Subject: Power module for our new rack switch

We build network switches for data rooms. Each has two bays for mains power modules that share the load, so that a technician can change one while the switch runs. We need that module: a hot-swap AC power supply, 100,000 a year. It is a middle-priced product; cost counts, but not ahead of safety.

It must give 12 V at 800 W from 100 to 240 V mains, and a 12 V standby output of 1.5 A. A failed module must not pull its partner down. The host reads status over PMBus. Insulation must follow IEC 62368-1.

The bay is to CRPS. The body may be 73.5 mm wide, 40 mm high and 185 mm long, apart from parts meant to touch or catch the bay. The gap above and below is up to 0.7 mm, and the case must earth itself to the bay. Power and signals leave by a card edge of 2 x 25 contacts at 2.54 mm pitch, 1.57 mm thick, 65 mm wide and 11 mm long behind the body. Its underside is 5 mm above the module's underside and its middle 37.5 mm from the left side, seen from the front. The bay's right wall has a catching edge 6.5 mm behind the module's face, with 3 mm of depth.

Air must run from the card edge out through the face. It enters at up to 40 C and may warm by 20 K at most.

The mains inlet is a C14 in the face. Cords are 7 to 10 mm thick, and a 30 N tug must not unplug them. It must be impossible to release the module while its cord is plugged in.

Swapping takes no tools. The release needs 20 N of thumb force at most, and the handle must bear a 150 N pull. Because of the rack door, handle and release may reach 35 mm in front of the face; the cord's retainer may reach further. The module should weigh no more than 0.9 kg.

**Design reasoning**

**What the numbers ask**

At 12 V, 800 W is 67 A. I allow 90 W of loss on 100 V mains, and standby adds 12 x 1.5 = 18 W, so the input is 908 / 100 = 9.1 A, inside the C14's 10 A. To carry 90 W off at a rise of 15 K takes 90 / (1.2 x 1005 x 15) = 0.005 m3/s, or 5 l/s. The mechanical cases are the 150 N pull, the thumb on the release and the tug on the cord.

**A 40 mm fan in a 40 mm case**

The face has to hold the fan, the inlet, the release and the handle. A 40 mm fan takes the left 42 mm. A C14 with its long side across has a bezel 31 mm wide, which would fill the rest and leave no room for a latch. On its side the bezel is 22.8 mm wide and ends 8.9 mm short of the right side. That strip takes the latch.

Between two 0.76 mm sheets a 40 mm fan would need 41.5 mm. A 38 mm fan would fit, with a tenth less frontal area. I keep the 40 mm size and cut floor and cover away round it. A 0.2 mm stainless foil under the fan would lift its top to 40.2 mm, 0.2 mm too high. So the fan's own frame fills the opening in the floor, and a strip of that foil, 9 mm long, covers only the gap behind it.

The case is two L-shaped pieces of galvanised steel. The base is floor, right wall and face; the cover is top, left wall and rear grille. The grille belongs to the cover because the board has to be laid in from above, and its card edge runs out under the grille. A grille on the base would block it. Sheet of 1.2 mm would add about 145 g and use nearly all my mass allowance, so I stay at 0.76 mm and stiffen the edges with flanges. At this volume both pieces come from progressive dies, which asks for one thickness, one bend radius, reliefs at the bends and drawn collars where screws need thread.

The cover drops on 3.5 mm back and slides forward. Four toes, each 2.5 mm long, hold it down, and three countersunk M3 screws lock it. Two of these join its left wall to the flange beside the fan, 33 mm behind the face, and take part of the handle's pull.

Stainless springs, 0.2 mm thick, earth the case through windows in top and floor. Their four fingers each stand 0.9 mm out, more than the 0.7 mm gap.

**From mains to 12 V**

Rectified directly, the mains would peak anywhere from 141 to 339 V. A boost stage brings it all to 400 V, so the next stage works near one point. That stage is a resonant half bridge: half of 400 V through a 16:1 transformer gives 12.5 V. Diodes at the output, dropping 0.5 V, would lose 33 W at 67 A, over a third of the whole allowance, so I rectify with switches. More switches in series with the output isolate a failed module. A small flyback feeds standby.

The 470 uF bulk capacitor is 30 x 40 mm. Upright on the board it would reach 46.6 mm; lying down it reaches 36.6 mm. The isolation gap crosses the board between 130.3 and 137.7 mm from the face, 7.4 mm wide against the 6.4 mm I take as the creepage needed. The fan sits at the mains end but runs on 12 V, so its leads pass the mains side in an insulating sleeve. The status lamp's leads need one too, which isn't drawn yet.

The bridge rectifier, the boost switch and diode and the half bridge's two switches stand against two lengths of one aluminium extrusion, 27 and 54 mm long, with fins along the air stream. The rear grille has 55 square holes of 4.7 mm, about 1,210 mm2, so 5 l/s enters at 4.1 m/s. The fan gives 28 CFM, or 13 l/s, in free air.

The main board's underside lies 5 mm above the case's underside, on three clinched standoffs and three ledges folded from the floor's left flange, two of them with screws. A polycarbonate liner lies under it. The control board stands upright along the right wall.

**Letting go only when unplugged**

A thumbscrew would be slow and would not lock by itself. A sliding bolt needs a guide and a spring in that 8.9 mm strip. One leaf of hardened 420 stainless, 0.76 x 16 mm, does the whole job. It is riveted inside the right wall, 49 mm behind the face, and carries two barbs that stand 2.8 mm out through the wall. Their ramps bend the leaf inward on the way in; their square fronts catch the bay. Fronts at 6.5 mm, level with the bay's edge, would have no play, and a small error would keep them out. They stand at 6.9 mm: of the 0.4 mm of play, 0.2 mm is for the module (leaf 0.05, rivets in their holes 0.05, wall to face 0.1) and 0.2 mm for the bay.

The thumb presses 68 mm from the front rivet, and the barbs' crests are 40 mm from it. Drawing them flush takes about 7.5 N at the thumb, by the cantilever formula with EI = 117,000 N mm2. The edge of the face's window stops the leaf after 5.7 mm, when the barbs have moved about 4 mm. The stress at the rivet hole is then about 590 MPa, which soft stainless would not bear.

The moulded thumb cap stands beside the inlet and must move nearly 7 mm toward it. With a plug as wide as the inlet's recess it has less than 2 mm. The plug is the interlock.

**Pulling it out, keeping it plugged in**

The handle is a U pivoting on two ears of the face. They are 16 mm high at the root and narrow to 8 mm at the pivot, so that the handle's legs can swing past. An all-plastic bar of 3.4 x 7 mm would see 150 x 35.8 / 8 = 670 N mm, or 50 MPa, about where PC-ABS yields. So a hardened steel strip, 1.21 x 5 mm, runs through the grip. Alone it sees 550 MPa under the same spread load.

For the cord, a toothed nylon strap snaps into the face under the inlet. A clamp ratchets along it toward the plug and closes a toothed ring round the cord. A fixed wire bail would suit only one plug length; the strap has 36 teeth at 1.5 mm. The cradle that the cord lies in has its middle 6.7 mm below the plug's axis, so the strap has to bend up to meet the cord.

**Building it**

Standoffs, foil, floor spring, latch and handle go on the bare base first. Then come liner and soldered board from above, with five screws. The earth lug gets its own M4 screw. The wired inlet slides down into its open slot in the face, and the fan is screwed to its guard. The cover goes on last and traps the inlet with a lip. After the electrical tests come labels, strap and clamp. Fan, inlet, wound parts, semiconductors and fasteners are bought.

**Check against the brief**

- 800 W at 12 V, 100 to 240 V, standby 1.5 A: sized for it (standby transformer 2.2 A) and to be tested, but missed as yet at full load on 100 V in 40 C air. By estimate the boost switch reaches 130 C and the copper under the output rectifiers up to 127 C on 100 V in 40 C air. These and the bridge rectifier, with 14 W on the shorter heat sink, are the hot spots. For switch and bridge, the margin to their rated junction temperatures has to be worked out. FR4 is commonly rated to 130 C, too close to an estimated 127 C: a copper bar must share the current there and shed heat. Its section, length and place have to be worked out from the rectifiers' loss and the board's tracks, and it adds weight.
- Load sharing, partner protection and PMBus: their signals are on the boards' headers; to be tested with the controllers' software, which is still to be written.
- IEC 62368-1: 7.4 mm isolation gap on the board against 6.4 mm, which serves up to 320 V rms. The working voltage across both transformers has to be worked out, and the insulation tested.
- Body: 73.5 mm, 40 mm and 185 mm met in nominal size, with nothing to spare. These are the brief's limits, so the case's tolerances must run downward only. The fan is as high as the case; the tolerance of its frame has to be checked.
- Card edge: met in outline, 1.57 mm thick, 65 mm wide, 11 mm long, underside at 5 mm, middle 37.5 mm from the left side. The 2 x 25 contacts span 24 x 2.54 = 61 mm between outer middles and fit, but the model lacks them as yet.
- Catch: barbs 2.8 mm out, their square fronts 0.4 mm behind the bay's edge at 6.5 mm. The brief gives no tolerance for the bay, and I allow it 0.2 mm; whether the barbs always click home is to be tested.
- Earthing: fingers reach 0.9 mm against 0.7 mm; contact resistance to be tested.
- Air direction: met. Rise of 20 K at most: 15 K at 5 l/s; the flow through the packed case is to be tested.
- Cords of 7 to 10 mm and the 30 N tug: the open ring's bore is 12.7 mm; grip on the thinnest cord and the pawl's hold are to be tested.
- No release while plugged in: met by the cap's place for a plug as wide as the inlet's recess; plugs with a slimmer grip are to be tested.
- No tools for a swap: met.
- Release at 20 N or less: about 7.5 N before preload and friction; to be tested.
- Handle at 150 N: the core holds a pull spread along the bar, at 550 MPa; a pull at its middle alone could double that to 1,100 MPa. Hardened to about 50 HRC, 420 yields at some 1,300 MPa, so the drawing must call for that hardness. The ears are the weak place. Each passes 75 N to a flange up to 3.8 mm aside. Roots 8 mm high would see 185 MPa if the flange stays straight and up to twice that if it twists, and soft galvanised sheet yields well below 370 MPa. So the roots are 16 mm high, which halves the stress to between 93 and 185 MPa if the pull spreads evenly over them, and the base is of S250GD, which holds 250 MPa and costs a little more. The ears are to be tested at 150 N.
- Reach in front: met, 28.8 mm at the thumb cap, 22.6 mm at the handle, against 35 mm.
- Mass: met by estimate, 750 g of 900 g without the copper bar, which must stay within the other 150 g; about 330 g is fan, wound parts and other bought parts, and 250 g is sheet.
- Cost: not costed; to be worked out before the dies are ordered.

The model that follows doesn't have the copper bar yet, and that holds up its release. It shows none of the output's switches either.

design.py (build123d, millimetres) builds the pieces and their assembly, and ends with product, the parts list, where each made piece names the folder of its shop programs. Its other words: bodies: what moves as one, the first standing still; joins: how the copies of a body hold; joints: a tree, each at 0 in the pose drawn; after: joints that move first; holds_by: the pair that keeps a setting, or hand, or load; stops: copies that meet at the end of a range; cables: drawn only; order: each copy with the way it comes from, and how far; show: about six seconds of the product at work; stands: false if it is held, hung or bolted down; mounted: what a wall, door or bench holds; comes_out: pulls right out; part_of: the larger machine; in_place: wound, tied or threaded where it sits; limbs: a latch, tab or flap that bends as part of its piece; yearly: how many are made in a year; spec: the ratings, loads, sizes and flows of such a product; tools: tool points with their payload. Part 1 of 2:

FILE: design.py
"""800 W AC hot-swap power supply for a network switch. x runs across the face, y from the face to the card edge."""
from math import cos, radians, sin, tan

from build123d import *


# Case: it slides into a CRPS bay
W, L, H = 73.5, 185, 40
T = 0.76                          # sheet, and the inside radius of its bends
B, M = 2 * T, T / 2               # a bend's outside radius; the sheet's middle
PLAY, RELIEF = 0.04, 1.2
LAP = T + PLAY                    # the outside of a flange that lies within a wall
WELL_X, WELL_Y = 42, 29.7         # cut-out round the fan
TOP_HOOKS, FLOOR_HOOKS = (80.5, 169), (78, 177)
HOOK, TOE, HOOK_H, TOE_H, SLIDE, HOOK_PLAY = 4, 2.5, 4, 1.7, 3.5, 0.3
LIP_H = 3.4                       # the floor's inner flange
NOTCH_Y = (54, 74)
REST_X, REST_Y = 4.5, (39, 44)    # ledge under the board's front corner
LEDGE_SCREWS, LEDGE_X, LEDGE_W = [(6.3, 65.5), (6.3, 122.9)], 9.8, 7   # they hold the board down on both sides of its heavy parts
WALL_NOTCH_Y = (37.5, 42.5)
RECESS, RECESS_Y, RECESS_DEPTH = (65, 102), 120, 0.3
LABEL, LABEL_AT, FILM = (50, 70), (30.5, 125), 0.1
VENT, VENT_PITCH, VENTS, VENT_Z = 4.7, 5.6, (11, 5), 23   # rear grille
TOP_SCREW = (68.6, 5.2)
SIDE_SCREWS = [(33, 11.2), (33, 29.2)]   # y, z in the left wall; they take the handle's pull
SCREW_HEAD, SCREW_NECK, COLLAR_H = 5.2, 4.2, 0.8
RIVET_D, RIVET_HOLE, RIVET_HEAD = 3, 3.1, 4
CORNER_RIVETS = [(4.6, 7.2), (4.6, 32.8)]
STANDOFFS, STANDOFF_AF, STANDOFF_D = [(64.5, 20.2), (63.2, 180.5), (11.8, 180.5)], 6.4, 5.4
CLINCH_D, CLINCH_H = 4.6, 0.25    # the standoff's groove and head
EARTH, EARTH_Z, EARTH_Y, EARTH_COLLAR = (46.8, 21.2), 5, (11.4, 25.4), 1   # the earth wire's own M4 bridge; its long leg bears the screw's torque

# Fan and guard: a 40 mm fan seat, holes 32 apart
FOIL = 0.2
FAN, FAN_DEPTH, FAN_HOLES, FAN_HOLE_D, FAN_SCREW_D = 40, 28, 32, 3.5, 4
FAN_X, FAN_Z = 21.6, FAN / 2      # the fan fills the case's whole height
HUB_D, HUB_FLATS, SPOKE, PAD, FLANGE_L = 21, 18, 1.8, 8, 6
SHIELD_RIVETS = [(10, 34.5), (35, 34.5)]

# Handle
EAR_X, EAR_Y, EAR_R, EAR_ROOT = 17.7, -3.8, 4, 16
CORE_T, CORE_R, CORE_H, EYE_R = 1.21, 1.85, 5, 3.3
GRIP_W, GRIP_H, GRIP_T, GRIP_FROM, GRIP_TO, GRIP_PIN_X = 39.2, 7, 3.4, 9.8, 18.8, 11.5
SWING = 80.5
WAVE = 0.6                        # room for a wave washer between ear and core

# Latch: its barbs catch in the wall of the CRPS bay
LEAF_Z, LEAF_H, LEAF_R, LEAF_END, LEAF_ROOT, CRANK_Y = 19.5, 16, 1.15, 69, 45, -7.2
LEAF_RIVETS = [(49, 21.5), (64.5, 18)]
BARB_Y, BARB_L, BARB_LAND, BARB_OUT, BARB_SPAN = 6.9, 9.5, 2.3, 2.8, 13.6   # the bay's edge lies at 6.5
CAP_X, CAP_Y, CAP_L, CAP_H, CAP_T = 64.6, -8.8, 20, 18, 3.2
TONGUE_L, TONGUE_H, LANCE_Y, LANCE, LANCE_RISE = 11, 12, -15.2, (3, 3.5), 9   # inside the cap
WINDOW_X, PRESS = 66.3, 7.2       # the leaf stops on the window's edge

# Earthing springs in the top and the floor
SPRING_X, FINGER_XS, FINGER_W, FINGER_Y, FINGER_OUT = 34.7, (-13, -4.7, 4.7, 13), 4.6, (43.2, 55.8), 1
SPRING_RIVETS, SPRING_END = [(-7.5, 60.5), (7.5, 60.5)], 64.5

# IEC 60320 C14 inlet, and the lamp
INLET_X, INLET_Z, INLET_W, INLET_H, INLET_DEPTH = 53.2, 22.2, 20, 27.5, 17
BEZEL = (22.8, 31, 3)
TERMINAL_Y = 23
INLET_PINS = {"live": (2, -7), "neutral": (2, 7), "earth": (-2, 0)}
LAMP_X, LAMP_Z, LAMP_HOLE = 67.5, 4.6, 4.4

# Cord retainer
STRAP_Z, STRAP_W, STRAP_T, STRAP_L = 4.5, 7, 1.6, 80
TOOTH, TOOTH_DEPTH, TEETH, FIRST_TOOTH = 1.5, 0.7, 36, -20
ANCHOR, ANCHOR_L, HEAD = (6, 2.6), 7.4, (13, 3.5)
CLAMP_Y, PLATE, RING_W, RING_R, RING_T = -35, (24.6, 13.4, 2.3), 10, 6.35, 0.7
CRADLE_Z, CRADLE_R, BAND_AT, TAIL_FROM, TAIL_TO = 15.5, 5.2, (0.5, 19.5), 170, 200
BAND_TEETH, BARB, CATCH_HOOKS = range(66, 180, 18), 0.7, (12.4, 13.5)   # the two hooks lie half a tooth apart
SLOT_X = (-9, -5.9)               # the band's tail runs down between these faces and through the plate
PAWL_W, PAWL_ROOT, PAWL_L, PAWL_LIFT, PAWL_TAB = 3.6, -3, 9, 7, (5.4, 3.2)   # under the strap
SQUEEZE, CATCH_OPEN, CATCH_REST, DRAFT = 28, 8, 5, 0.6   # behind the first tooth the catch rests on the band

# Main board: a CRPS card edge of 2 x 25 at 2.54
BOARD_Z, BOARD_T = 5, 1.57
DECK = BOARD_Z + BOARD_T
BOARD_X, BOARD_Y, NOSE_X, NOSE_Y, EAR_AT = (2.4, 71.2), 31, 44, 26, (52.5, 15.5)
WAIST_X, WAIST_Y = 70, 73         # here the board passes the latch's rivets
EDGE_X, EDGE_W, EDGE_L, EDGE_PITCH = 37.5, 65, 11, 2.54
LINER_Z, LINER_T, WALL_LINER, WALL_LINER_YS = 1.5, 0.25, (110, 30), (95, 126)
TOP_LINER, TOP_LINER_AT, TAPE, TAPE_AT = (66, 66), (35.5, 99), (25, 50), (50, 100)
BOARD_PAD, BOARD_PAD_AT, CARD_PAD_Y, NIP = (8, 10), (58.5, 82), (89, 104), 0.2   # floor and cover squeeze the rubber pads by NIP

# Heat sinks, control board and large parts (piece, place, turn)
SPINE, FIN_L, BACK_FIN_L, FIN_T, FINS, DEVICE_Z = 4.5, 6, 5, 1.2, (8.8, 12, 15.2, 22, 25.2, 28.4), 18
BRIDGE_SINK, SWITCH_SINK = (13.7, 48.6, 27), (24.3, 94, 54)   # face x, middle y, length
DEVICE_YS = (-19.5, -6.5, 6.5, 19.5)
CONTROL_X, CONTROL_Y, CONTROL_Z = 69.2, (88, 180), (DECK, 34)
HEADER_X, HEADER_YS, HEADER_PITCH, HEADER_PINS = 66.5, (104, 161), 2, 11
CAN_D, CAN_L = 30, 40
PARTS = {"L1": ("Line choke", 56.5, 53, 90), "L2": ("Line choke", 28.5, 47, 180), "L3": ("Boost choke", 9.9, 83, 0),
         "C1": ("Bulk capacitor", 51, 122, 180), "T1": ("Main transformer", 22, 140, 0), "T2": ("Standby transformer", 53, 135, 0),
         "D1": ("Bridge rectifier", *BRIDGE_SINK[:2], 180),
         **{ref: (piece, SWITCH_SINK[0], SWITCH_SINK[1] + y, 0) for ref, piece, y in
            zip(("Q1", "D2", "Q2", "Q3"), ("Boost switch", "Boost diode", "Power switch", "Power switch"), DEVICE_YS)},
         "J5": ("Header", HEADER_X, HEADER_YS[0], 0), "J6": ("Header", HEADER_X, HEADER_YS[1], 0)}
LEADS = {"Line choke": (1.2, [(-5, -6), (5, -6), (-5, 6), (5, 6)]),      # diameter, and places in the order of the pins
         "Boost choke": (1.2, [(-3, -9), (2, -2)]),
         "Bulk capacitor": (1.2, [(5, -1.5), (-5, -1.5)]),
         "Main transformer": (2, [(-6, -12), (6, -12)] + [(x + dx, 12.5) for x in (-11.5, 0, 11.5) for dx in (-3, 0, 3)]),
         "Standby transformer": (0.7, [(-6, -7), (-1, -7), (3.5, -7), (6, -7), (-3, 7), (3, 7)]),
         "Bridge rectifier": (1.2, [(-3.7, y) for y in (-7.62, -2.54, 2.54, 7.62)]),
         **dict.fromkeys(("Boost switch", "Power switch"), (0.9, [(-3.4, 2.54), (-6.7, 0), (-3.4, -2.54)])),
         "Boost diode": (0.9, [(-3.4, 2.54), (-3.4, -2.54)]),
         "Header": (0.55, [(x * HEADER_PITCH / 2, (k - (HEADER_PINS - 1) / 2) * HEADER_PITCH) for k in range(HEADER_PINS) for x in (-1, 1)])}
BARRIER = (130.3, 137.7)          # isolation between the mains side and the output side
HEADER_NETS = ("PGND PGND VCC VCC SHUNT RELAY LINE PGND PFC BOOST_OFF HEAT PGND GUARD BUS LIN PGND HIN PGND PGND PGND TANK_AMPS PGND",
               "SR_A SR_B FAN TACH TEMP LED OR_OFF A1 SDA A0 SCL SHARE PSON ALERT SENSE_RTN PWOK RAW SENSE MID GND VSB GND")
LEAD_PLAY, LEAD_OUT = 0.25, 1.2
HEADER_Z = DECK + 4.5             # midway between the rows that enter the control board
PLUGS = {"J1": (54.92, 30.3), "J3": (50, 153), "J4": (54, 159.6)}   # the sockets of the mains lead, the fan and the lamp
MAINS_PITCH, LOOM_Z = 7.92, 37.9  # JST VH with its middle pin left out; the wires run under the cover
SLEEVE, SLEEVE_Y, SLEEVE_D, SLEEVE_BORE, LOOM_BEAD_Y = (41.1, 35.4), (36, 144), 3.8, 2.8, (86, 110)   # x, z of the fan lead's sleeve

CUT = Mode.SUBTRACT
UP, DOWN = (Align.CENTER, Align.CENTER, Align.MIN), (Align.CENTER, Align.CENTER, Align.MAX)


def side(x):
    """Sketch plane (y, z) at x; it extrudes toward +x."""
    return Plane.YZ.offset(x)


def front(y):
    """Sketch plane (x, z) at y; it extrudes toward -y."""
    return Plane.XZ.offset(-y)


def level(z):
    return Plane.XY.offset(z)


def rect(u0, u1, v0, v1, r=0, mode=Mode.ADD):
    with Locations(((u0 + u1) / 2, (v0 + v1) / 2)):
        RectangleRounded(u1 - u0, v1 - v0, r, mode=mode) if r else Rectangle(u1 - u0, v1 - v0, mode=mode)


def block(x0, x1, y0, y1, z0, z1, mode=Mode.ADD):
    with Locations((x0, y0, z0)):
        Box(x1 - x0, y1 - y0, z1 - z0, align=Align.MIN, mode=mode)


def rounds(plane, places, d, length, mode=Mode.ADD):
    """Pins or holes that start on a plane."""
    with Locations(*[plane * Pos(*p) for p in places]):
        Cylinder(d / 2, length, align=UP, mode=mode)


def outline(*points, mode=Mode.ADD):
    """A polygon, given in either direction."""
    area = sum(a[0] * b[1] - a[1] * b[0] for a, b in zip(points, points[1:] + points[:1]))
    Polygon(*(points if area > 0 else points[::-1]), align=None, mode=mode)


def folded(plane, width, points, t=T, r=T):
    """Sheet of thickness t whose middle follows the points, with bends of inside radius r."""
    with BuildSketch(plane) as section:
        with BuildLine():
            FilletPolyline(*points, radius=r + t / 2)
        trace(line_width=t)
    extrude(section.sketch, amount=width, dir=plane.z_dir)


def collars(plane, places, d, height=COLLAR_H):
    """Drawn and tapped holes; each stands on the plane and passes through the sheet."""
    rounds(plane, places, d + T, T + height)
    rounds(plane, places, d, T + height, CUT)


def countersinks(plane, places, hole, head):
    """Through one sheet, from its outer face."""
    with Locations(*[plane * Pos(*p) for p in places]):
        CounterSinkHole(hole / 2, head / 2, depth=T, counter_sink_angle=90)


def drafted(depth):
    """Extrudes the last sketch up from the mould's parting plane."""
    prism = extrude(amount=depth, dir=(0, 0, 1), mode=Mode.PRIVATE).solid()
    add(prism.draft(prism.faces().sort_by(Axis.Z)[1:-1], Plane.XY, DRAFT))


def polar(centre, r, degrees):
    return centre[0] + r * cos(radians(degrees)), centre[1] + r * sin(radians(degrees))


OUTSIDE = {"floor": Plane((0, 0, 0), x_dir=(0, 1, 0), z_dir=(0, 0, -1)),     # places on it are (y, x)
           "left": Plane((0, 0, 0), x_dir=(0, 0, 1), z_dir=(-1, 0, 0)),      # (z, y)
           "right": side(W), "top": level(H)}
FAN_CENTRE = (FAN_X, FAN_Z)
FAN_SCREWS = [(FAN_X + i * FAN_HOLES / 2, FAN_Z + k * FAN_HOLES / 2) for k in (1, -1) for i in (-1, 1)]
SPRING_HOLES = [(SPRING_X + x, y) for x, y in SPRING_RIVETS]
INLET_L, INLET_R = INLET_X - INLET_W / 2, INLET_X + INLET_W / 2
SILL, LINTEL = INLET_Z - INLET_H / 2, INLET_Z + INLET_H / 2
FACE_R = W - LAP - B              # where the face's corner tabs begin to bend
LEAF_X = W - T - M
LIFT = FINGER_OUT                 # the case stands on its lower earthing fingers


def finger_windows(z):
    with BuildSketch(level(z)) as windows:
        for x in FINGER_XS:
            rect(SPRING_X + x - FINGER_W / 2 - 0.4, SPRING_X + x + FINGER_W / 2 + 0.4, *FINGER_Y, 0.4)
    extrude(windows.sketch, amount=T, mode=CUT)


def make_base(clinched=True):
    """Floor, right wall, and the face with its fan guard and handle ears."""
    with BuildPart() as base:
        folded(front(L), L, [(LAP + M, LIP_H), (LAP + M, M), (W - M, M), (W - M, H)])
        block(0, WELL_X, 0, WELL_Y, 0, H, CUT)
        block(0, W, 0, LAP + B, 0, LAP + B, CUT)
        folded(side(WELL_X), FACE_R - WELL_X, [(4, M), (M, M), (M, B + 0.4)])
        guard_l, guard_r = LAP + B, INLET_L - 0.1 - B
        with BuildSketch(front(T)):
            rect(guard_l, guard_r, 0, H, 1)
            rect(guard_r - 2, FACE_R, B, SILL)
            rect(INLET_R, FACE_R, B, H - T - B)
            rect(WELL_X - RELIEF, WELL_X, -1, B + 0.5, mode=CUT)
            rect(WINDOW_X, W, LEAF_Z - LEAF_H / 2 - 0.5, LEAF_Z + LEAF_H / 2 + 0.5, 0.8, CUT)
            rect(FAN_X - FAN / 2 + PAD, FAN_X + FAN / 2 - PAD, -1, H + 1, mode=CUT)
            with BuildSketch(mode=CUT):
                with Locations(FAN_CENTRE):
                    Circle(FAN / 2 - 0.5)
                    Rectangle(2 * (EAR_X + T), FAN, mode=Mode.INTERSECT)
                    Rectangle(2 * (EAR_X + T), EAR_ROOT + 2 * RELIEF)   # reliefs beside the ears' bends
            with BuildSketch():
                with Locations(FAN_CENTRE):
                    Circle(HUB_D / 2)
                    Rectangle(HUB_FLATS, HUB_D, mode=Mode.INTERSECT)
                    for turn in (45, -45):
                        Rectangle(FAN, SPOKE, rotation=turn)
            with Locations(*FAN_SCREWS):
                Circle(FAN_SCREW_D / 2 + 0.15, mode=CUT)
            with Locations((LAMP_X, LAMP_Z)):
                Circle(LAMP_HOLE / 2, mode=CUT)
            with Locations((INLET_X, STRAP_Z)):
                Rectangle(ANCHOR[0] + 0.2, ANCHOR[1] + 0.2, mode=CUT)
        extrude(amount=T)
        for x in (INLET_X, LAMP_X - 0.8):                     # reliefs under the holes near the bend
            block(x - 3, x + 3, 0, LAP + B, 0, B, CUT)
        for way in (-1, 1):                                   # handle ears
            x = FAN_X + way * (EAR_X - M)
            folded(level(FAN_Z - EAR_ROOT / 2), EAR_ROOT, [(x + way * (B - M + 0.3), M), (x, M), (x, EAR_Y)])
            with BuildSketch(side(x - M)):                    # the handle's legs swing past these corners
                for k in (-1, 1):
                    outline((-1, FAN_Z + k * EAR_ROOT / 2), (EAR_Y + 1, FAN_Z + k * EAR_R), (EAR_Y - 1, FAN_Z + k * EAR_R),
                            (EAR_Y - 1, FAN_Z + k * (EAR_ROOT / 2 + 1)), (-1, FAN_Z + k * (EAR_ROOT / 2 + 1)))
            extrude(amount=T, mode=CUT)
            rounds(side(x - M), [(EAR_Y, FAN_Z)], 2 * EAR_R, T)
            rounds(side(x - M), [(EAR_Y, FAN_Z)], RIVET_HOLE, T, CUT)
        # Flanges that stiffen the guard; the left one takes two cover screws
        folded(level(2), H - 4, [(guard_l + 0.5, M), (LAP + M, M), (LAP + M, FLANGE_L)])
        with BuildSketch(side(LAP)):
            rect(3, SIDE_SCREWS[0][0] + 5, SIDE_SCREWS[0][1] - 5, SIDE_SCREWS[1][1] + 5, 2)
        extrude(amount=T)
        collars(side(LAP), SIDE_SCREWS, 3)
        folded(level(SILL + RELIEF), H - 2 - SILL - RELIEF, [(guard_r - 0.5, M), (guard_r + B - M, M), (guard_r + B - M, FLANGE_L)])
        for y, z in CORNER_RIVETS:                            # tabs that tie the face to the wall
            folded(level(z - 3.6), 7.2, [(FACE_R - 1, M), (W - LAP - M, M), (W - LAP - M, y + 4)])
        folded(side(INLET_R + 1.8), FACE_R - INLET_R - 1.8, [(M, H - 5), (M, H - T - M), (TOP_SCREW[1] + 4, H - T - M)])
        block(FACE_R - 1, FACE_R + 0.6, B + RELIEF, TOP_SCREW[1] + 4, H - B, H - T)
        collars(level(H - B - COLLAR_H), [TOP_SCREW], 3)
        # Right wall: hook slots, notch, barb slots, rivet holes
        with BuildSketch(side(W - T)):
            for y in TOP_HOOKS:
                rect(y - 0.1, y + HOOK + SLIDE + 0.5, H - HOOK_H, H)
                rect(y - TOE - 0.3, y, H - HOOK_H, H - HOOK_H + TOE_H + HOOK_PLAY)
            rect(*NOTCH_Y, H - 2, H + 2, 0.6)
            for way in (-1, 1):
                z = LEAF_Z + way * (BARB_SPAN / 2 - 0.8)
                rect(BARB_Y - 0.6, BARB_Y + BARB_L + 0.3, z - 1.05, z + 1.05, 0.4)
        extrude(amount=T, mode=CUT)
        rounds(side(W - LAP - T), CORNER_RIVETS, RIVET_HOLE, T, CUT)
        countersinks(OUTSIDE["right"], CORNER_RIVETS + LEAF_RIVETS, RIVET_HOLE, RIVET_HEAD)
        # Floor: hooks for the cover, board ledges, earth bridge, windows, holes
        for y in FLOOR_HOOKS:
            block(0, LAP + B + 0.5, y - RELIEF, y + HOOK + TOE + 2 * RELIEF, 0, LIP_H, CUT)
            folded(front(y + HOOK), HOOK, [(M, HOOK_H), (M, M), (4, M)])
            block(0, T, y, y + HOOK + TOE, HOOK_H - TOE_H, HOOK_H)
        for (y0, y1), x in [(REST_Y, REST_X)] + [((y - LEDGE_W / 2, y + LEDGE_W / 2), LEDGE_X) for _, y in LEDGE_SCREWS]:
            folded(front(y1), y1 - y0, [(LAP + M, B), (LAP + M, BOARD_Z - M), (x, BOARD_Z - M)])
        collars(level(BOARD_Z - T - COLLAR_H), LEDGE_SCREWS, 3)
        # The reliefs of the earth bridge notch the floor beside the fan well
        near, far = EARTH_Y
        block(WELL_X, WELL_X + B + 0.3, near - RELIEF, far + RELIEF, 0, T, CUT)
        foot = 2 * EARTH[0] - WELL_X - M
        folded(front(far), far - near, [(WELL_X + 3, M), (WELL_X + M, M), (WELL_X + M, EARTH_Z - M), (foot, EARTH_Z - M), (foot, LAP)])
        collars(level(EARTH_Z - T - EARTH_COLLAR), [EARTH], 4, EARTH_COLLAR)
        finger_windows(0)
        countersinks(OUTSIDE["floor"], [(y, x) for x, y in SPRING_HOLES + SHIELD_RIVETS], RIVET_HOLE, RIVET_HEAD)
        rounds(level(0), STANDOFFS, CLINCH_D if clinched else STANDOFF_D, T, CUT)
        if clinched:                                          # each standoff's head has pushed the sheet into its groove
            with BuildSketch():
                with Locations(*STANDOFFS):
                    RegularPolygon(STANDOFF_AF / 2, 6, major_radius=False)
            extrude(amount=CLINCH_H, mode=CUT)
    return base.part

def make_cover():
    """Top, left wall and rear grille."""
    edge, back = W - LAP - B, L - B - 0.8
    with BuildPart() as cover:
        folded(front(L), L, [(M, 0), (M, H - M), (W - LAP - M, H - M), (W - LAP - M, H - HOOK_H - 0.5)])
        block(B, WELL_X, 0, WELL_Y, 0, H, CUT)
        block(B, W, 0, B + 0.1, 0, H, CUT)
        block(0, W, back, L, H - B - 0.8, H, CUT)
        gaps = [(0, 11), NOTCH_Y, (L - 5, L)] + [(y - TOE - RELIEF, y + HOOK + SLIDE + 0.5) for y in TOP_HOOKS]
        for y0, y1 in gaps:                                   # the inner flange is broken here
            block(edge, W, y0, y1, 0, H, CUT)
        with BuildSketch(level(H - T)):
            rect(edge - 3, W - LAP, B + 0.1, 11 - RELIEF, 1.2)
        extrude(amount=T)
        for y in TOP_HOOKS:
            folded(front(y + HOOK), HOOK, [(edge - 1, H - M), (W - M, H - M), (W - M, H - HOOK_H)])
            block(W - T, W, y - TOE, y + HOOK, H - HOOK_H, H - HOOK_H + TOE_H)
        # Lip that keeps the inlet down
        folded(side(INLET_L + 0.1), INLET_W - 0.2, [(4, H - M), (M, H - M), (M, LINTEL + 0.25)])
        block(INLET_X - 2.5, INLET_X + 6.5, 0, 3.2, H - B, H, CUT)
        # Rear grille with its stiffening flanges
        folded(side(B + 0.8), edge - B - 0.8, [(back - 1, H - M), (L - M, H - M), (L - M, DECK + 1.2)])
        folded(level(DECK + 1.2), H - DECK - 4.5, [(LAP + M, L - 3.8), (LAP + M, L - M), (W - LAP - M, L - M), (W - LAP - M, L - 3.8)])
        with BuildSketch(side(0)):
            for y in FLOOR_HOOKS:
                rect(y - SLIDE - 0.2, y + HOOK + 0.1, 0, HOOK_H)
                rect(y, y + HOOK + TOE + 0.3, HOOK_H - TOE_H - HOOK_PLAY, HOOK_H)
            rect(*WALL_NOTCH_Y, -1.5, 1.5, 0.6)
        extrude(amount=T, mode=CUT)
        for z, mode in ((H - T, Mode.ADD), (H, CUT)):         # shallow recess for the label
            with BuildSketch(level(z - RECESS_DEPTH)):
                with Locations((W / 2, RECESS_Y)):
                    RectangleRounded(*RECESS, 2)
            extrude(amount=RECESS_DEPTH, taper=-45, mode=mode)
        finger_windows(H - T)
        countersinks(OUTSIDE["top"], SPRING_HOLES, RIVET_HOLE, RIVET_HEAD)
        countersinks(OUTSIDE["top"], [TOP_SCREW], SCREW_NECK, SCREW_HEAD)
        countersinks(OUTSIDE["left"], [(z, y) for y, z in SIDE_SCREWS], SCREW_NECK, SCREW_HEAD)
        with BuildSketch(front(L)):
            with Locations((W / 2, VENT_Z)), GridLocations(VENT_PITCH, VENT_PITCH, *VENTS):
                RectangleRounded(VENT, VENT, 0.4)
        extrude(amount=T, mode=CUT)
    return cover.part

def make_fan_shield():
    """Lies on the floor and closes the gap behind the fan."""
    with BuildPart() as shield:
        block(2.6, WELL_X - 0.4, T + FAN_DEPTH + 0.15, 38, T, T + FOIL)
        rounds(level(0), SHIELD_RIVETS, RIVET_HOLE, 2, CUT)
    return shield.part


def make_earthing_spring():
    """Four fingers, drawn free: the bay presses them in. Their tips turn away from the liner. z = 0 is the case's outer face."""
    inside, crest = T + FOIL / 2, (FINGER_Y[0] + FINGER_Y[1]) / 2
    with BuildPart() as spring:
        for x in FINGER_XS:
            folded(side(x - FINGER_W / 2), FINGER_W, [(FINGER_Y[0] + 0.4, FOIL), (FINGER_Y[0] + 2.2, M + 0.3), (crest, -FINGER_OUT),
                                                      (FINGER_Y[1] - 0.4, inside), (FINGER_Y[1] + 2, inside)], FOIL, 2.5)
        with BuildSketch(level(T)):
            rect(FINGER_XS[0] - FINGER_W / 2 - 1, FINGER_XS[-1] + FINGER_W / 2 + 1, FINGER_Y[1] + 1, SPRING_END, 0.8)
            with Locations(*SPRING_RIVETS):
                Circle(RIVET_HOLE / 2, mode=CUT)
        extrude(amount=FOIL)
    return spring.part


def make_latch_leaf():
    """z = 0 is its middle."""
    with BuildPart() as leaf:
        folded(level(-LEAF_H / 2), LEAF_H, [(LEAF_X, LEAF_END), (LEAF_X, CRANK_Y), (CAP_X, CRANK_Y), (CAP_X, CAP_Y - TONGUE_L)], r=LEAF_R)
        with BuildSketch(side(CAP_X - 1)):
            for way in (-1, 1):
                outline((CAP_Y, way * LEAF_H), (CAP_Y, way * TONGUE_H / 2), (CAP_Y - TONGUE_L + 1, way * TONGUE_H / 2),
                        (CAP_Y - TONGUE_L, way * (TONGUE_H / 2 - 1)), (CAP_Y - TONGUE_L, way * LEAF_H))
            rect(LANCE_Y, LANCE_Y + LANCE[1], -LANCE[0] / 2, LANCE[0] / 2)
        extrude(amount=2, mode=CUT)
        with Locations(Location((CAP_X, LANCE_Y, 0), (0, 0, LANCE_RISE))):   # lance that locks the cap
            block(-M, M, -0.2, LANCE[1], -LANCE[0] / 2, LANCE[0] / 2)
        with BuildSketch(side(W - B)):
            for way in (-1, 1):
                with Locations((BARB_Y + BARB_L / 2, way * (BARB_SPAN / 2 - T - LEAF_R - 0.3 + 3))):
                    RectangleRounded(BARB_L + 2 * RELIEF, 6, 0.5)
        extrude(amount=T, mode=CUT)
        for way in (-1, 1):
            z = way * (BARB_SPAN / 2 - M)
            folded(front(BARB_Y + BARB_L), BARB_L, [(LEAF_X, way * 3), (LEAF_X, z), (W + BARB_OUT, z)], r=LEAF_R)
        with BuildSketch(level(-LEAF_H / 2)):                 # the ramps
            outline((W, BARB_Y + BARB_L), (W + BARB_OUT, BARB_Y + BARB_LAND), (W + BARB_OUT, BARB_Y + BARB_L))
        extrude(amount=LEAF_H, mode=CUT)
        rounds(side(W - B), [(y, z - LEAF_Z) for y, z in LEAF_RIVETS], RIVET_HOLE, T, CUT)
    return leaf.part


def cap_pocket():
    with BuildPart() as pocket:
        with BuildSketch(front(0)):
            Rectangle(T + 0.25, TONGUE_H + 0.25)
        extrude(amount=TONGUE_L + 0.3, taper=0.55)
    return pocket.part


def make_thumb_cap():
    """Its origin is the middle of the pocket's mouth."""
    with BuildPart() as cap:
        with BuildSketch(side(0)):
            rect(-CAP_L, 0, -CAP_H / 2, CAP_H / 2, 1.5)
        extrude(amount=CAP_T / 2, both=True)
        fillet([e for f in cap.faces().filter_by(Axis.X) for e in f.edges()], 0.7)
        with BuildSketch(side(CAP_T / 2)):
            for y in (-5.5, -11, -16.5):
                SlotArc(Edge.make_three_point_arc((y + 2.5, -6), (y, 0), (y + 2.5, 6)), 0.7)
        extrude(amount=0.25)
        add(cap_pocket(), mode=CUT)
        lance = LANCE_Y - CAP_Y
        block(-CAP_T, 0, lance - 0.5, lance + LANCE[1] + 0.3, -LANCE[0] / 2 - 0.5, LANCE[0] / 2 + 0.5, CUT)   # window
    return cap.part


def make_handle_core():
    """The origin lies on the pivot, midway between the ears."""
    eye, leg, bar = EAR_X - T - WAVE - CORE_T / 2, (GRIP_W - GRIP_T) / 2, GRIP_T / 2 - GRIP_TO
    half = [(eye, 0), (eye, -EAR_R - 1.2), (leg, -EAR_R - 4.2), (leg, bar)]
    with BuildPart() as core:
        folded(level(-CORE_H / 2), CORE_H, half + [(-x, y) for x, y in half[::-1]], CORE_T, CORE_R)
        for x in (-eye, eye):
            rounds(side(x - CORE_T / 2), [(0, 0)], 2 * EYE_R, CORE_T)
            rounds(side(x - CORE_T / 2), [(0, 0)], RIVET_HOLE, CORE_T, CUT)
    return core.part


def make_handle_grip():
    with BuildPart() as grip:
        with BuildSketch():
            rect(-GRIP_W / 2, GRIP_W / 2, -GRIP_TO, 0, 2.8)
            rect(GRIP_T - GRIP_W / 2, GRIP_W / 2 - GRIP_T, GRIP_T - GRIP_TO, 5, 0.8, CUT)
            rect(-GRIP_W, GRIP_W, -GRIP_FROM, 5, mode=CUT)
        extrude(amount=GRIP_H / 2, both=True, taper=1)
        fillet([e for f in grip.faces().filter_by(Axis.Z) for e in f.edges()], 0.6)
        add(make_handle_core(), mode=CUT)
        with Locations(*[(x, GRIP_T / 2 - GRIP_TO) for x in (-GRIP_PIN_X, GRIP_PIN_X)]):
            Box(4, 1.1, GRIP_H, mode=CUT)                     # windows of the pins that hold the core in the mould
    return grip.part


def make_retainer_strap():
    """Its origin is the middle of the anchor, on the face."""
    with BuildPart() as strap:
        with BuildSketch():
            with Locations((0, -STRAP_L / 2)):
                SlotOverall(STRAP_L, STRAP_W, rotation=90)
        extrude(amount=STRAP_T / 2, both=True)
        with BuildSketch():
            rect(-HEAD[0] / 2, HEAD[0] / 2, -HEAD[1], 0, 0.8)
        extrude(amount=1.9, both=True)
        with BuildSketch():                                   # an arrowhead, whose wings spring out behind the face
            x, y = ANCHOR[0] / 2, T + 0.2
            half = [(1, 0), (0.9, ANCHOR_L - 1.5), (1.15, ANCHOR_L - 1.5), (x - 0.75, y - 0.5), (x, y - 0.5), (x, y), (x + 0.75, y), (x + 0.75, y + 0.4), (1.5, ANCHOR_L)]
            outline(*half, *[(-u, v) for u, v in half[::-1]])
        extrude(amount=ANCHOR[1] / 2, both=True)
        with BuildSketch(side(0)):
            with Locations(*[(FIRST_TOOTH - k * TOOTH, -STRAP_T / 2) for k in range(TEETH)]):
                outline((0, 0), (0, TOOTH_DEPTH), (0.3, TOOTH_DEPTH), (TOOTH - 0.3, 0))
        extrude(amount=PAWL_W / 2 + 0.3, both=True, mode=CUT)
    return strap.part


PLATE_Z = STRAP_Z + STRAP_T / 2 + 0.15
PAWL_Z = STRAP_Z - STRAP_T / 2 - 0.15     # the tunnel's floor
PAWL_TIP, PAWL_T, TUNNEL = PAWL_Z + 0.75, 1.3, (STRAP_W / 2 + 0.12, 5.4)
PLATE_TOP = PLATE_Z + PLATE[2]
HORN = polar((0, CRADLE_Z), CRADLE_R, 191)                    # the cradle's free edge, which backs the band
HOOK_X = SLOT_X[1] - RING_T - 0.4
TAB_ROOT = (PAWL_Z - 0.2, PLATE[1] / 2 + 1)
TAB_TIP = (TAB_ROOT[0] - PAWL_TAB[1], TAB_ROOT[1] + PAWL_TAB[1])


def band(degrees, out=0):
    """A place on the ring's free band, out from its bore. It ends in a straight tail."""
    return polar(polar(BAND_AT, RING_R + out, min(degrees, TAIL_FROM)), radians(max(degrees - TAIL_FROM, 0)) * RING_R, TAIL_FROM + 90)


def make_cord_clamp():
    """An open ratchet ring on a slider, for cords of 6.5 to 12. Its y is the height in the case, its z runs away from the face."""
    cradle, root, waist = (0, CRADLE_Z), PLATE_TOP - 0.5, -23
    with BuildPart() as clamp:
        with BuildSketch():
            rect(-PLATE[0] / 2, PLATE[0] / 2, PLATE_Z, PLATE_TOP, 0.5)
            rect(-TUNNEL[1], TUNNEL[1], PAWL_Z - PAWL_T, PLATE_Z + 1, 0.5)
            rect(-TUNNEL[0], TUNNEL[0], PAWL_Z, PLATE_Z, mode=CUT)   # the tunnel for the strap
        drafted(PLATE[1] / 2)
        with BuildSketch():
            with BuildLine():
                rib = [band(a, RING_T + out) for a, out in ((46, 0), (48, 2.4), (55, 2.4), (57, 0))]
                teeth = [band(a + on, RING_T + out) for a in BAND_TEETH for on, out in ((0, 0), (0.5, BARB), (2, BARB), (9, 0))]
                heel, side_rib = polar(cradle, CRADLE_R + RING_T, -50), band(waist + 6, RING_T)
                Polyline(*rib, *teeth, band(TAIL_TO, RING_T - 0.2), band(TAIL_TO), band(TAIL_FROM))
                ThreePointArc(band(TAIL_FROM), band(90), band(waist))
                Line(band(waist), polar(cradle, CRADLE_R, waist))
                ThreePointArc(polar(cradle, CRADLE_R, waist), polar(cradle, CRADLE_R, -90), HORN)
                Polyline(HORN, (SLOT_X[1], HORN[1] - 0.8), (SLOT_X[1], root), (4, root), heel)
                RadiusArc(heel, polar(cradle, CRADLE_R + RING_T, waist), -CRADLE_R - RING_T)
                Polyline(polar(cradle, CRADLE_R + RING_T, waist), band(waist - 5, RING_T), (7.9, 16.2), (7.9, 17.1), side_rib)
                RadiusArc(side_rib, rib[0], -RING_R - RING_T)
            make_face()
            with BuildSketch(mode=CUT):                       # the foot is cored out
                rect(SLOT_X[1] + 1.2, 2.5, PLATE_TOP + 0.1, 11, 0.4)
                with Locations(cradle):
                    Circle(CRADLE_R + 1, mode=CUT)
        drafted(RING_W / 2)
        with BuildSketch():                                   # the catch, with its release lip
            x = SLOT_X[0]
            hooks = [p for z in CATCH_HOOKS for p in ((HOOK_X - BARB, z), (HOOK_X, z), (HOOK_X, z + 0.2))]
            outline((x - 1, root), (x, root), (x, CATCH_HOOKS[0] - 0.6), *hooks, (x - 0.2, 15.8), (x - 2.6, 16.6), (x - 2.8, 15.7), (x - 1, 14.6))
        drafted(RING_W / 2)
        mirror(about=Plane.XY)
        block(*SLOT_X, PLATE_Z - 1, PLATE_TOP, -RING_W / 2 - 0.3, RING_W / 2 + 0.3, CUT)
        # The pawl is a tongue of the tunnel's floor, which a pull on the cord tips into the strap; its tab points away from the plug
        for x in (PAWL_W / 2, -PAWL_W / 2 - 1):
            block(x, x + 1, 0, PAWL_Z, PAWL_ROOT, PLATE[1], CUT)
        with BuildSketch(side(0)):
            face = PAWL_ROOT + PAWL_L - 0.05
            outline((TAB_ROOT[0], face), (PAWL_TIP, face), (PAWL_TIP, face - 0.25), (TAB_ROOT[0], face - 1.5))
            rect(PAWL_Z - PAWL_T + 0.1, TAB_ROOT[0], face, TAB_ROOT[1])
        extrude(amount=PAWL_W / 2, both=True)
        with BuildSketch(side(0)):
            outline(TAB_ROOT, TAB_TIP, (TAB_TIP[0], TAB_TIP[1] - 1.7), (TAB_ROOT[0] - 1.7, TAB_ROOT[1]))
        extrude(amount=PAWL_TAB[0] / 2, both=True)
    return clamp.part


def film(size, thickness):
    with BuildPart() as sheet:
        with BuildSketch():
            RectangleRounded(*size, 2)
        extrude(amount=thickness)
    return sheet.part


def make_rating_label():
    return film(LABEL, FILM)


def make_airflow_label():
    with BuildPart() as label:
        Cylinder(HUB_D / 2, FILM, align=UP)
    return label.part


def make_floor_liner():
    # Insulates the board from the floor; the standoffs locate it
    with BuildPart() as liner:
        with BuildSketch():
            rect(LAP + B, W - B, EAR_AT[1], L, 1)
            rect(0, NOSE_X - 1, 0, WELL_Y + 0.5, mode=CUT)
            rect(0, EAR_AT[0], 0, NOSE_Y, mode=CUT)
            rect(0, REST_X + 0.5, 0, REST_Y[1] + 1.5, mode=CUT)
            rect(BOARD_X[1] - 1, W, 0, LEAF_END + 2, mode=CUT)
            for _, y in LEDGE_SCREWS:
                rect(0, LEDGE_X + 0.5, y - LEDGE_W / 2 - 0.5, y + LEDGE_W / 2 + 0.5, 1, CUT)
            with Locations(*STANDOFFS):
                Circle(STANDOFF_D / 2 + 0.2, mode=CUT)
        extrude(amount=LINER_T)
    return liner.part


def make_wall_liner():
    # Self-adhesive film beside the live parts
    return film(WALL_LINER[::-1], LINER_T)


def make_top_liner():
    # Self-adhesive film over the boost choke and the bulk capacitor
    return film(TOP_LINER, LINER_T)


def sink_feet(length):
    return [(SPINE / 2 + 0.75, k * (length / 2 - 5)) for k in (-1, 1)]


def lead_places(ref):
    piece, x, y, turn = PARTS[ref]
    return [tuple((Location((x, y, 0), turn) * Pos(*p)).position)[:2] for p in LEADS[piece][1]]


SINK_SCREWS = [(x + way * dx, y + dy) for (x, y, length), way in ((BRIDGE_SINK, -1), (SWITCH_SINK, 1)) for dx, dy in sink_feet(length)]
BOARD_OUTLINE = [EAR_AT, (WAIST_X, EAR_AT[1]), (WAIST_X, WAIST_Y), (BOARD_X[1], WAIST_Y), (BOARD_X[1], L - 0.5), (EDGE_X + EDGE_W / 2, L - 0.5),
                 (EDGE_X + EDGE_W / 2, L + EDGE_L), (EDGE_X - EDGE_W / 2, L + EDGE_L), (EDGE_X - EDGE_W / 2, L - 0.5), (BOARD_X[0], L - 0.5),
                 (BOARD_X[0], BOARD_Y), (NOSE_X, BOARD_Y), (NOSE_X, NOSE_Y), (EAR_AT[0], NOSE_Y)]
BOARD_R, BEVEL, BEVEL_L = 0.55, 20, 1.1
CONTROL_HOLES = [[(y + dy, HEADER_Z - dx) for dx, dy in LEADS["Header"][1]] for y in HEADER_YS]


def make_main_board():
    with BuildPart() as board:
        with BuildSketch() as plan:
            outline(*BOARD_OUTLINE)
            fillet(plan.vertices(), BOARD_R)
            with Locations(*STANDOFFS, *LEDGE_SCREWS, *SINK_SCREWS):
                Circle(1.6, mode=CUT)
            for ref, (piece, *_) in PARTS.items():
                with Locations(*lead_places(ref)):
                    Circle((LEADS[piece][0] + LEAD_PLAY) / 2, mode=CUT)
        extrude(amount=BOARD_T)
        with BuildSketch(side(0)):
            for z, way in ((0, 1), (BOARD_T, -1)):
                outline((L + EDGE_L - BEVEL_L, z), (L + EDGE_L, z), (L + EDGE_L, z + way * BEVEL_L * tan(radians(BEVEL))))
        extrude(amount=W, mode=CUT)
    return board.part


def make_control_board():
    # It stands along the right wall, its parts inward: its x runs against the product's y
    with BuildPart() as board:
        with BuildSketch():
            rect(-CONTROL_Y[1], -CONTROL_Y[0], *CONTROL_Z, BOARD_R)
            with Locations(*[(-y, z) for holes in CONTROL_HOLES for y, z in holes]):
                Circle((LEADS["Header"][0] + LEAD_PLAY) / 2, mode=CUT)
        extrude(amount=BOARD_T)
    return board.part


def sink_section():
    """Finned toward +x; flat toward -x for the devices, with two fins above them."""
    points = [(0, 0), (SPINE + 1.5, 0), (SPINE + 1.5, 5), (SPINE + FIN_L, 5), (SPINE + FIN_L, 5 + FIN_T), (SPINE, 5 + FIN_T)]
    for z in FINS:
        points += [(SPINE, z - FIN_T / 2), (SPINE + FIN_L, z - FIN_T / 2), (SPINE + FIN_L, z + FIN_T / 2), (SPINE, z + FIN_T / 2)]
    back = [p for z in FINS[:-3:-1] for p in ((0, z + FIN_T / 2), (-BACK_FIN_L, z + FIN_T / 2), (-BACK_FIN_L, z - FIN_T / 2), (0, z - FIN_T / 2))]
    return points[:-1] + back[1:]


def heat_sink(length, devices):
    with BuildPart() as sink:
        with BuildSketch(front(0)) as section:
            outline(*sink_section())
            fillet(section.vertices(), 0.4)
        extrude(amount=length / 2, both=True)
        rounds(side(0), [(y, DEVICE_Z) for y in devices], 3, SPINE, CUT)
        rounds(level(0), sink_feet(length), 3, 5.5, CUT)
        rounds(level(0), sink_feet(length), 2.5, 7, CUT)
    return sink.part


def make_bridge_heat_sink():
    return heat_sink(BRIDGE_SINK[2], [0])


def make_switch_heat_sink():
    return heat_sink(SWITCH_SINK[2], DEVICE_YS)

# Bought parts

def make_fan_frame():
    """The origin is the middle of its outlet face."""
    corners = [(x - FAN_X, z - FAN_Z) for x, z in FAN_SCREWS]
    with BuildPart() as frame:
        with BuildSketch(front(FAN_DEPTH)):
            RectangleRounded(FAN, FAN, 3)
        extrude(amount=FAN_DEPTH)
        chamfer(frame.faces().sort_by(Axis.Y)[0].edges(), 0.5)
        with BuildSketch(front(FAN_DEPTH - 4)):               # open corners between the flanges
            Rectangle(FAN, FAN)
            Circle(FAN / 2 + 0.6, mode=CUT)
            Rectangle(FAN - 14, FAN, mode=CUT)
            with Locations(*corners[1:]):
                Circle(3.6, mode=CUT)
        extrude(amount=FAN_DEPTH - 8, mode=CUT)
        with BuildSketch(front(19)):                          # the clip for its lead
            rect(-FAN / 2 + 1.5, -12, 13, FAN / 2, 1)
        extrude(amount=4)
        with BuildSketch(front(9)):
            rect(-FAN / 2, -13.8, 12, FAN / 2, 2.9)
        extrude(amount=6)
        rounds(front(FAN_DEPTH), [(0, 0)], FAN - 2, FAN_DEPTH, CUT)
        rounds(front(FAN_DEPTH), corners, FAN_HOLE_D, FAN_DEPTH, CUT)
        with BuildSketch(front(5)):                           # motor and its vanes
            Circle(HUB_D / 2 + 0.5)
            with PolarLocations(14.5, 7, 20):
                Rectangle(10, 0.8, rotation=20)
        extrude(amount=4.5)
        rounds(front(20), [(0, 0)], 6, 16)
    return frame.part


def make_fan_rotor():
    with BuildPart() as rotor:
        with BuildSketch(level(6)) as blades:
            with PolarLocations(14, 5):
                Rectangle(8.6, 1.4)
        for blade in blades.sketch.faces():
            add(Solid.extrude_linear_with_rotation(blade, (0, 0, 0), (0, 0, 19), 55))
        rounds(level(5.5), [(0, 0)], HUB_D, 21.5)
        rounds(level(5.5), [(0, 0)], 6.1, 14.6, CUT)
    return rotor.part


def make_inlet():
    """IEC 60320 C14, on its side. The origin is its middle, on the face."""
    w, h = 16.3 / 2, 24.25 / 2
    with BuildPart() as inlet:
        with BuildSketch(front(0)):
            RectangleRounded(*BEZEL[:2], 2)
        extrude(amount=BEZEL[2])
        fillet(inlet.faces().sort_by(Axis.Y)[0].edges(), 0.8)
        block(-INLET_W / 2 + 0.05, INLET_W / 2 - 0.05, 0, INLET_DEPTH, -INLET_H / 2, INLET_H / 2)
        block(-4, INLET_W / 2 + 1.2, LAP, LAP + 1.5, -INLET_H / 2 - 1.2, INLET_H / 2 - 1)     # ribs behind the face and the guard's flange
        block(-INLET_W / 2 - 1.2, 0, FLANGE_L + PLAY, FLANGE_L + PLAY + 1.5, -INLET_H / 2, INLET_H / 2 - 1)
        with BuildSketch(front(18 - BEZEL[2])) as recess:
            outline((w, -h), (w, h), (4.6 - w, h), (-w, h - 4.6), (-w, 4.6 - h), (4.6 - w, -h))
            fillet(recess.vertices().group_by(Axis.X)[-1], 2.5)
        extrude(amount=18, mode=CUT)
        with Locations(*[(x, 0, z) for x, z in INLET_PINS.values()]):
            Box(4, 2 * INLET_DEPTH, 2, mode=CUT)
    return inlet.part


def inlet_pin(tip):
    with BuildPart() as pin:
        block(-2, 2, tip, INLET_DEPTH, -1, 1)
        chamfer(pin.faces().sort_by(Axis.Y)[0].edges(), 0.6)
        block(-2, 2, INLET_DEPTH, TERMINAL_Y, -0.4, 0.4)
    return pin.part


def make_lamp_holder():
    with BuildPart() as holder:
        with BuildSketch(Plane.XZ):
            outline((1.5, 0), (1.5, 1.2), (2.6, 1.2), (3.2, 0.6), (3.2, 0), (LAMP_HOLE / 2 - 0.03, 0), (LAMP_HOLE / 2 - 0.03, -LAP),
                    (LAMP_HOLE / 2 + 0.35, -LAP), (LAMP_HOLE / 2 - 0.2, -3), (1.5, -3))
        revolve(axis=Axis.Z)
    return holder.part


def make_lamp():
    with BuildPart() as lamp:
        Cylinder(1.5, 5.2, align=UP)
        fillet(lamp.edges().sort_by(Axis.Z)[-1], 1.45)
        Cylinder(1.9, 1, align=UP)
        for x in (-1.25, 1.25):
            block(x - 0.25, x + 0.25, -0.25, 0.25, -4, 0)
    return lamp.part


def cross_recess(top, size):
    with BuildSketch(level(top)) as cross:
        Rectangle(size, size / 4.5)
        Rectangle(size / 4.5, size)
    with BuildPart() as recess:
        extrude(cross.sketch, amount=-size / 2)
        with Locations((0, 0, top)):
            Cone(size / 8, size / 2 + 0.1, size / 2, align=DOWN, mode=Mode.INTERSECT)
    add(recess.part, mode=CUT)

def pan_screw(d, length, head, height):
    with BuildPart() as screw:
        Cylinder(head / 2, height, align=UP)
        fillet(screw.edges().sort_by(Axis.Z)[-1], height * 0.55)
        Cylinder(d / 2, length, align=DOWN)
        cross_recess(height, head * 0.62)
    return screw.part


def make_cover_screw():
    """M3 x 4 with an undercut countersunk head."""
    with BuildPart() as screw:
        Cone(SCREW_NECK / 2, SCREW_HEAD / 2, (SCREW_HEAD - SCREW_NECK) / 2, align=DOWN)
        Cylinder(1.5, 4, align=DOWN)
        cross_recess(0, 2.8)
    return screw.part


def hollow_rivet(grip):
    """Flush outside, rolled over inside."""
    r, hole, head = RIVET_D / 2, RIVET_HOLE / 2, RIVET_HEAD / 2
    with BuildPart() as rivet:
        with BuildSketch(Plane.XZ):
            outline((head - 0.6, 0), (head, 0), (r, r - head), (r, -grip), (hole + 0.6, -grip), (hole + 0.4, -grip - 0.54), (r - 0.35, -grip - 0.54), (r - 0.35, -0.3))
        revolve(axis=Axis.Z)
    return rivet.part


def make_handle_rivet():
    """A shoulder rivet: its shank sets the room for the wave washer."""
    grip = T + WAVE + CORE_T
    with BuildPart() as rivet:
        Cylinder(2.5, 0.7, align=UP)
        rounds(level(-grip - 0.8), [(0, 0)], 4.4, 0.8)
        fillet([rivet.edges().sort_by(Axis.Z)[k] for k in (0, -1)], 0.45)
        Cylinder(RIVET_D / 2, grip, align=DOWN)
        rounds(level(-grip - 0.8), [(0, 0)], 2, 0.8, CUT)
    return rivet.part


def wave_washer(d, bore):
    # Drawn flat
    with BuildPart() as washer:
        Cylinder(d / 2, 0.5, align=UP)
        Cylinder(bore / 2, 0.5, align=UP, mode=CUT)
    return washer.part


def make_standoff():
    with BuildPart() as standoff:
        with BuildSketch():
            RegularPolygon(STANDOFF_AF / 2, 6, major_radius=False)
        extrude(amount=CLINCH_H)
        Cylinder(CLINCH_D / 2, T, align=UP)
        rounds(level(T), [(0, 0)], STANDOFF_D - 0.02, BOARD_Z - T)
        Cylinder(1.5, BOARD_Z, align=UP, mode=CUT)
    return standoff.part


def make_earth_lug():
    with BuildPart() as lug:
        Cylinder(4, 0.8, align=UP)
        block(-8, 0, -1.5, 1.5, 0, 0.8)
        rounds(side(-11), [(0, 1.6)], 3.2, 5)
        Cylinder(2.15, 0.8, align=UP, mode=CUT)
    return lug.part


def leads(piece, top):
    rounds(level(-BOARD_T - LEAD_OUT), LEADS[piece][1], LEADS[piece][0], BOARD_T + LEAD_OUT + top)


def ring_choke(piece, d, width):
    with BuildPart() as choke:
        rounds(side(-width / 2), [(0, d / 2 + 1)], d, width)
        rounds(side(-width / 2), [(0, d / 2 + 1)], d * 0.4, width, CUT)
        fillet(choke.edges().filter_by(GeomType.CIRCLE), 2.5)
        Box(width, d * 0.75, 1.6, align=UP)
        leads(piece, 1)
    return choke.part


def make_bulk_capacitor():
    with BuildPart() as capacitor:
        rounds(front(CAN_L), [(0, CAN_D / 2)], CAN_D, CAN_L)
        fillet(capacitor.edges().filter_by(GeomType.CIRCLE), 1.2)
        leads("Bulk capacitor", CAN_D / 2 + 0.3)
        rounds(front(1), [(x, CAN_D / 2) for x, _ in LEADS["Bulk capacitor"][1]], 1.6, 3.4)
    return capacitor.part


def make_silicone_bead():
    # Beds the bulk capacitor on the board
    with BuildPart() as bead:
        block(4, 10, -10, 10, 0, 4)
        rounds(front(10), [(0, CAN_D / 2)], CAN_D, 20, CUT)
    return bead.part


def make_fan_sleeve():
    with BuildPart() as sleeve:
        for d, mode in ((SLEEVE_D, Mode.ADD), (SLEEVE_BORE, CUT)):
            rounds(front(SLEEVE_Y[1]), [SLEEVE], d, SLEEVE_Y[1] - SLEEVE_Y[0], mode)
    return sleeve.part


def make_loom_bead():
    # Beds the sleeve on the bulk capacitor
    can = (PARTS["C1"][1], DECK + CAN_D / 2)
    with BuildPart() as bead:
        for centre, d, mode in (((SLEEVE[0] + 0.4, SLEEVE[1] - 0.6), 7, Mode.ADD), (SLEEVE, SLEEVE_D, CUT), (can, CAN_D, CUT)):
            rounds(front(LOOM_BEAD_Y[1]), [centre], d, LOOM_BEAD_Y[1] - LOOM_BEAD_Y[0], mode)
    return bead.part


def make_card_pad():
    # A channel on the control board's edge; with the pad under the main board it steadies the boards' right side
    with BuildPart() as pad:
        block(CONTROL_X - 0.8, CONTROL_X + BOARD_T + 0.8, *CARD_PAD_Y, CONTROL_Z[1] - 2.5, H - T - RECESS_DEPTH + NIP)
        block(CONTROL_X, CONTROL_X + BOARD_T, *CONTROL_Y, *CONTROL_Z, CUT)
    return pad.part


def transformer(piece, w, length, h):
    with BuildPart() as core:
        Box(w, length, 2, align=UP)
        Box(w, length * 0.6, h, align=UP)
        with BuildSketch(level(h * 0.2)):
            RectangleRounded(w * 0.75, length, w * 0.25)
        extrude(amount=h * 0.62)
        leads(piece, 1)
    return core.part


def power_device(piece, w, thick, tab):
    """An insulated package; its back lies on x = 0."""
    with BuildPart() as device:
        block(-tab, 0, -w / 2, w / 2, 5, DEVICE_Z + 3.3)
        block(-thick, 0, -w / 2, w / 2, 5, DEVICE_Z - 3.5)
        rounds(side(-thick), [(0, DEVICE_Z)], 3.3, thick, CUT)
        leads(piece, 5.5)
        for x, y in LEADS[piece][1]:                          # the leads are cranked away from the sink
            block(x - 0.7, -2.1, y - 0.7, y + 0.7, 4.8, 5.6)
    return device.part


def make_header():
    """Right-angle pins from the main board to the control board."""
    d, places = LEADS["Header"]
    wall = CONTROL_X - HEADER_X
    with BuildPart() as header:
        block(-HEADER_PITCH, wall, -HEADER_PINS * HEADER_PITCH / 2, HEADER_PINS * HEADER_PITCH / 2, 0, HEADER_Z - DECK + HEADER_PITCH)
        leads("Header", 1)
        rounds(side(0), [(y, HEADER_Z - DECK - x) for x, y in places], d, wall + BOARD_T + 0.8)
    return header.part


def put(x=0, y=0, z=0, turn=(0, 0, 0)):
    """A place in the case."""
    return Location((x, y, z + LIFT), turn)


def on(face, u, v):
    return put() * OUTSIDE[face].location * Pos(u, v)


def on_board(ref):
    _, x, y, turn = PARTS[ref]
    return put(x, y, DECK, (0, 0, turn))


def at(x, y, z):
    return [x, y, z + LIFT]


FORWARD, LEFT, RIGHT = (90, 0, 0), (0, -90, 0), (0, 90, 0)
TAB = 2.7                         # thickness of a power device under its screw
LUG_TURN = -65                    # the earth lug points under the inlet

if __name__ == "__main__":
    spring, standoff, screw, cover_screw = make_earthing_spring(), make_standoff(), pan_screw(3, 6, 5.6, 2.4), make_cover_screw()
    short_rivet, long_rivet, handle_rivet = hollow_rivet(T + FOIL), hollow_rivet(B), make_handle_rivet()
    line_choke, switch, header = ring_choke("Line choke", 22, 13), power_device("Power switch", 10, 4.6, TAB), make_header()
    wall_liner = make_wall_liner()
    assembly = Compound(children=[
        put() * make_base(),  # Base-1
        put() * make_cover(),  # Cover-1
        put() * make_fan_shield(),  # Fan shield-1
        put(SPRING_X) * spring,  # Earthing spring-1
        put(SPRING_X, 0, H, (0, 180, 0)) * spring,  # Earthing spring-2
        put(z=LEAF_Z) * make_latch_leaf(),  # Latch leaf-1
        put(CAP_X, CAP_Y, LEAF_Z) * make_thumb_cap(),  # Thumb cap-1
        put(FAN_X, EAR_Y, FAN_Z) * make_handle_core(),  # Handle core-1
        put(FAN_X, EAR_Y, FAN_Z) * make_handle_grip(),  # Handle grip-1
        put(INLET_X, 0, STRAP_Z) * make_retainer_strap(),  # Retainer strap-1
        put(INLET_X, CLAMP_Y, 0, FORWARD) * make_cord_clamp(),  # Cord clamp-1
        put(*LABEL_AT, H - RECESS_DEPTH) * make_rating_label(),  # Rating label-1
        put(FAN_X, 0, FAN_Z, FORWARD) * make_airflow_label(),  # Airflow label-1
        put(z=LINER_Z) * make_floor_liner(),  # Floor liner-1
        put(T, WALL_LINER_YS[0], H / 2, RIGHT) * wall_liner,  # Wall liner-1
        put(W - T, WALL_LINER_YS[1], H / 2, LEFT) * wall_liner,  # Wall liner-2
        put(*TOP_LINER_AT, H - T - RECESS_DEPTH - LINER_T) * make_top_liner(),  # Top liner-1
        put(*TAPE_AT, T) * film(TAPE, LINER_Z - T),  # Liner tape-1
        put(*BOARD_PAD_AT, LINER_Z + LINER_T) * film(BOARD_PAD, BOARD_Z - LINER_Z - LINER_T + NIP),  # Board pad-1
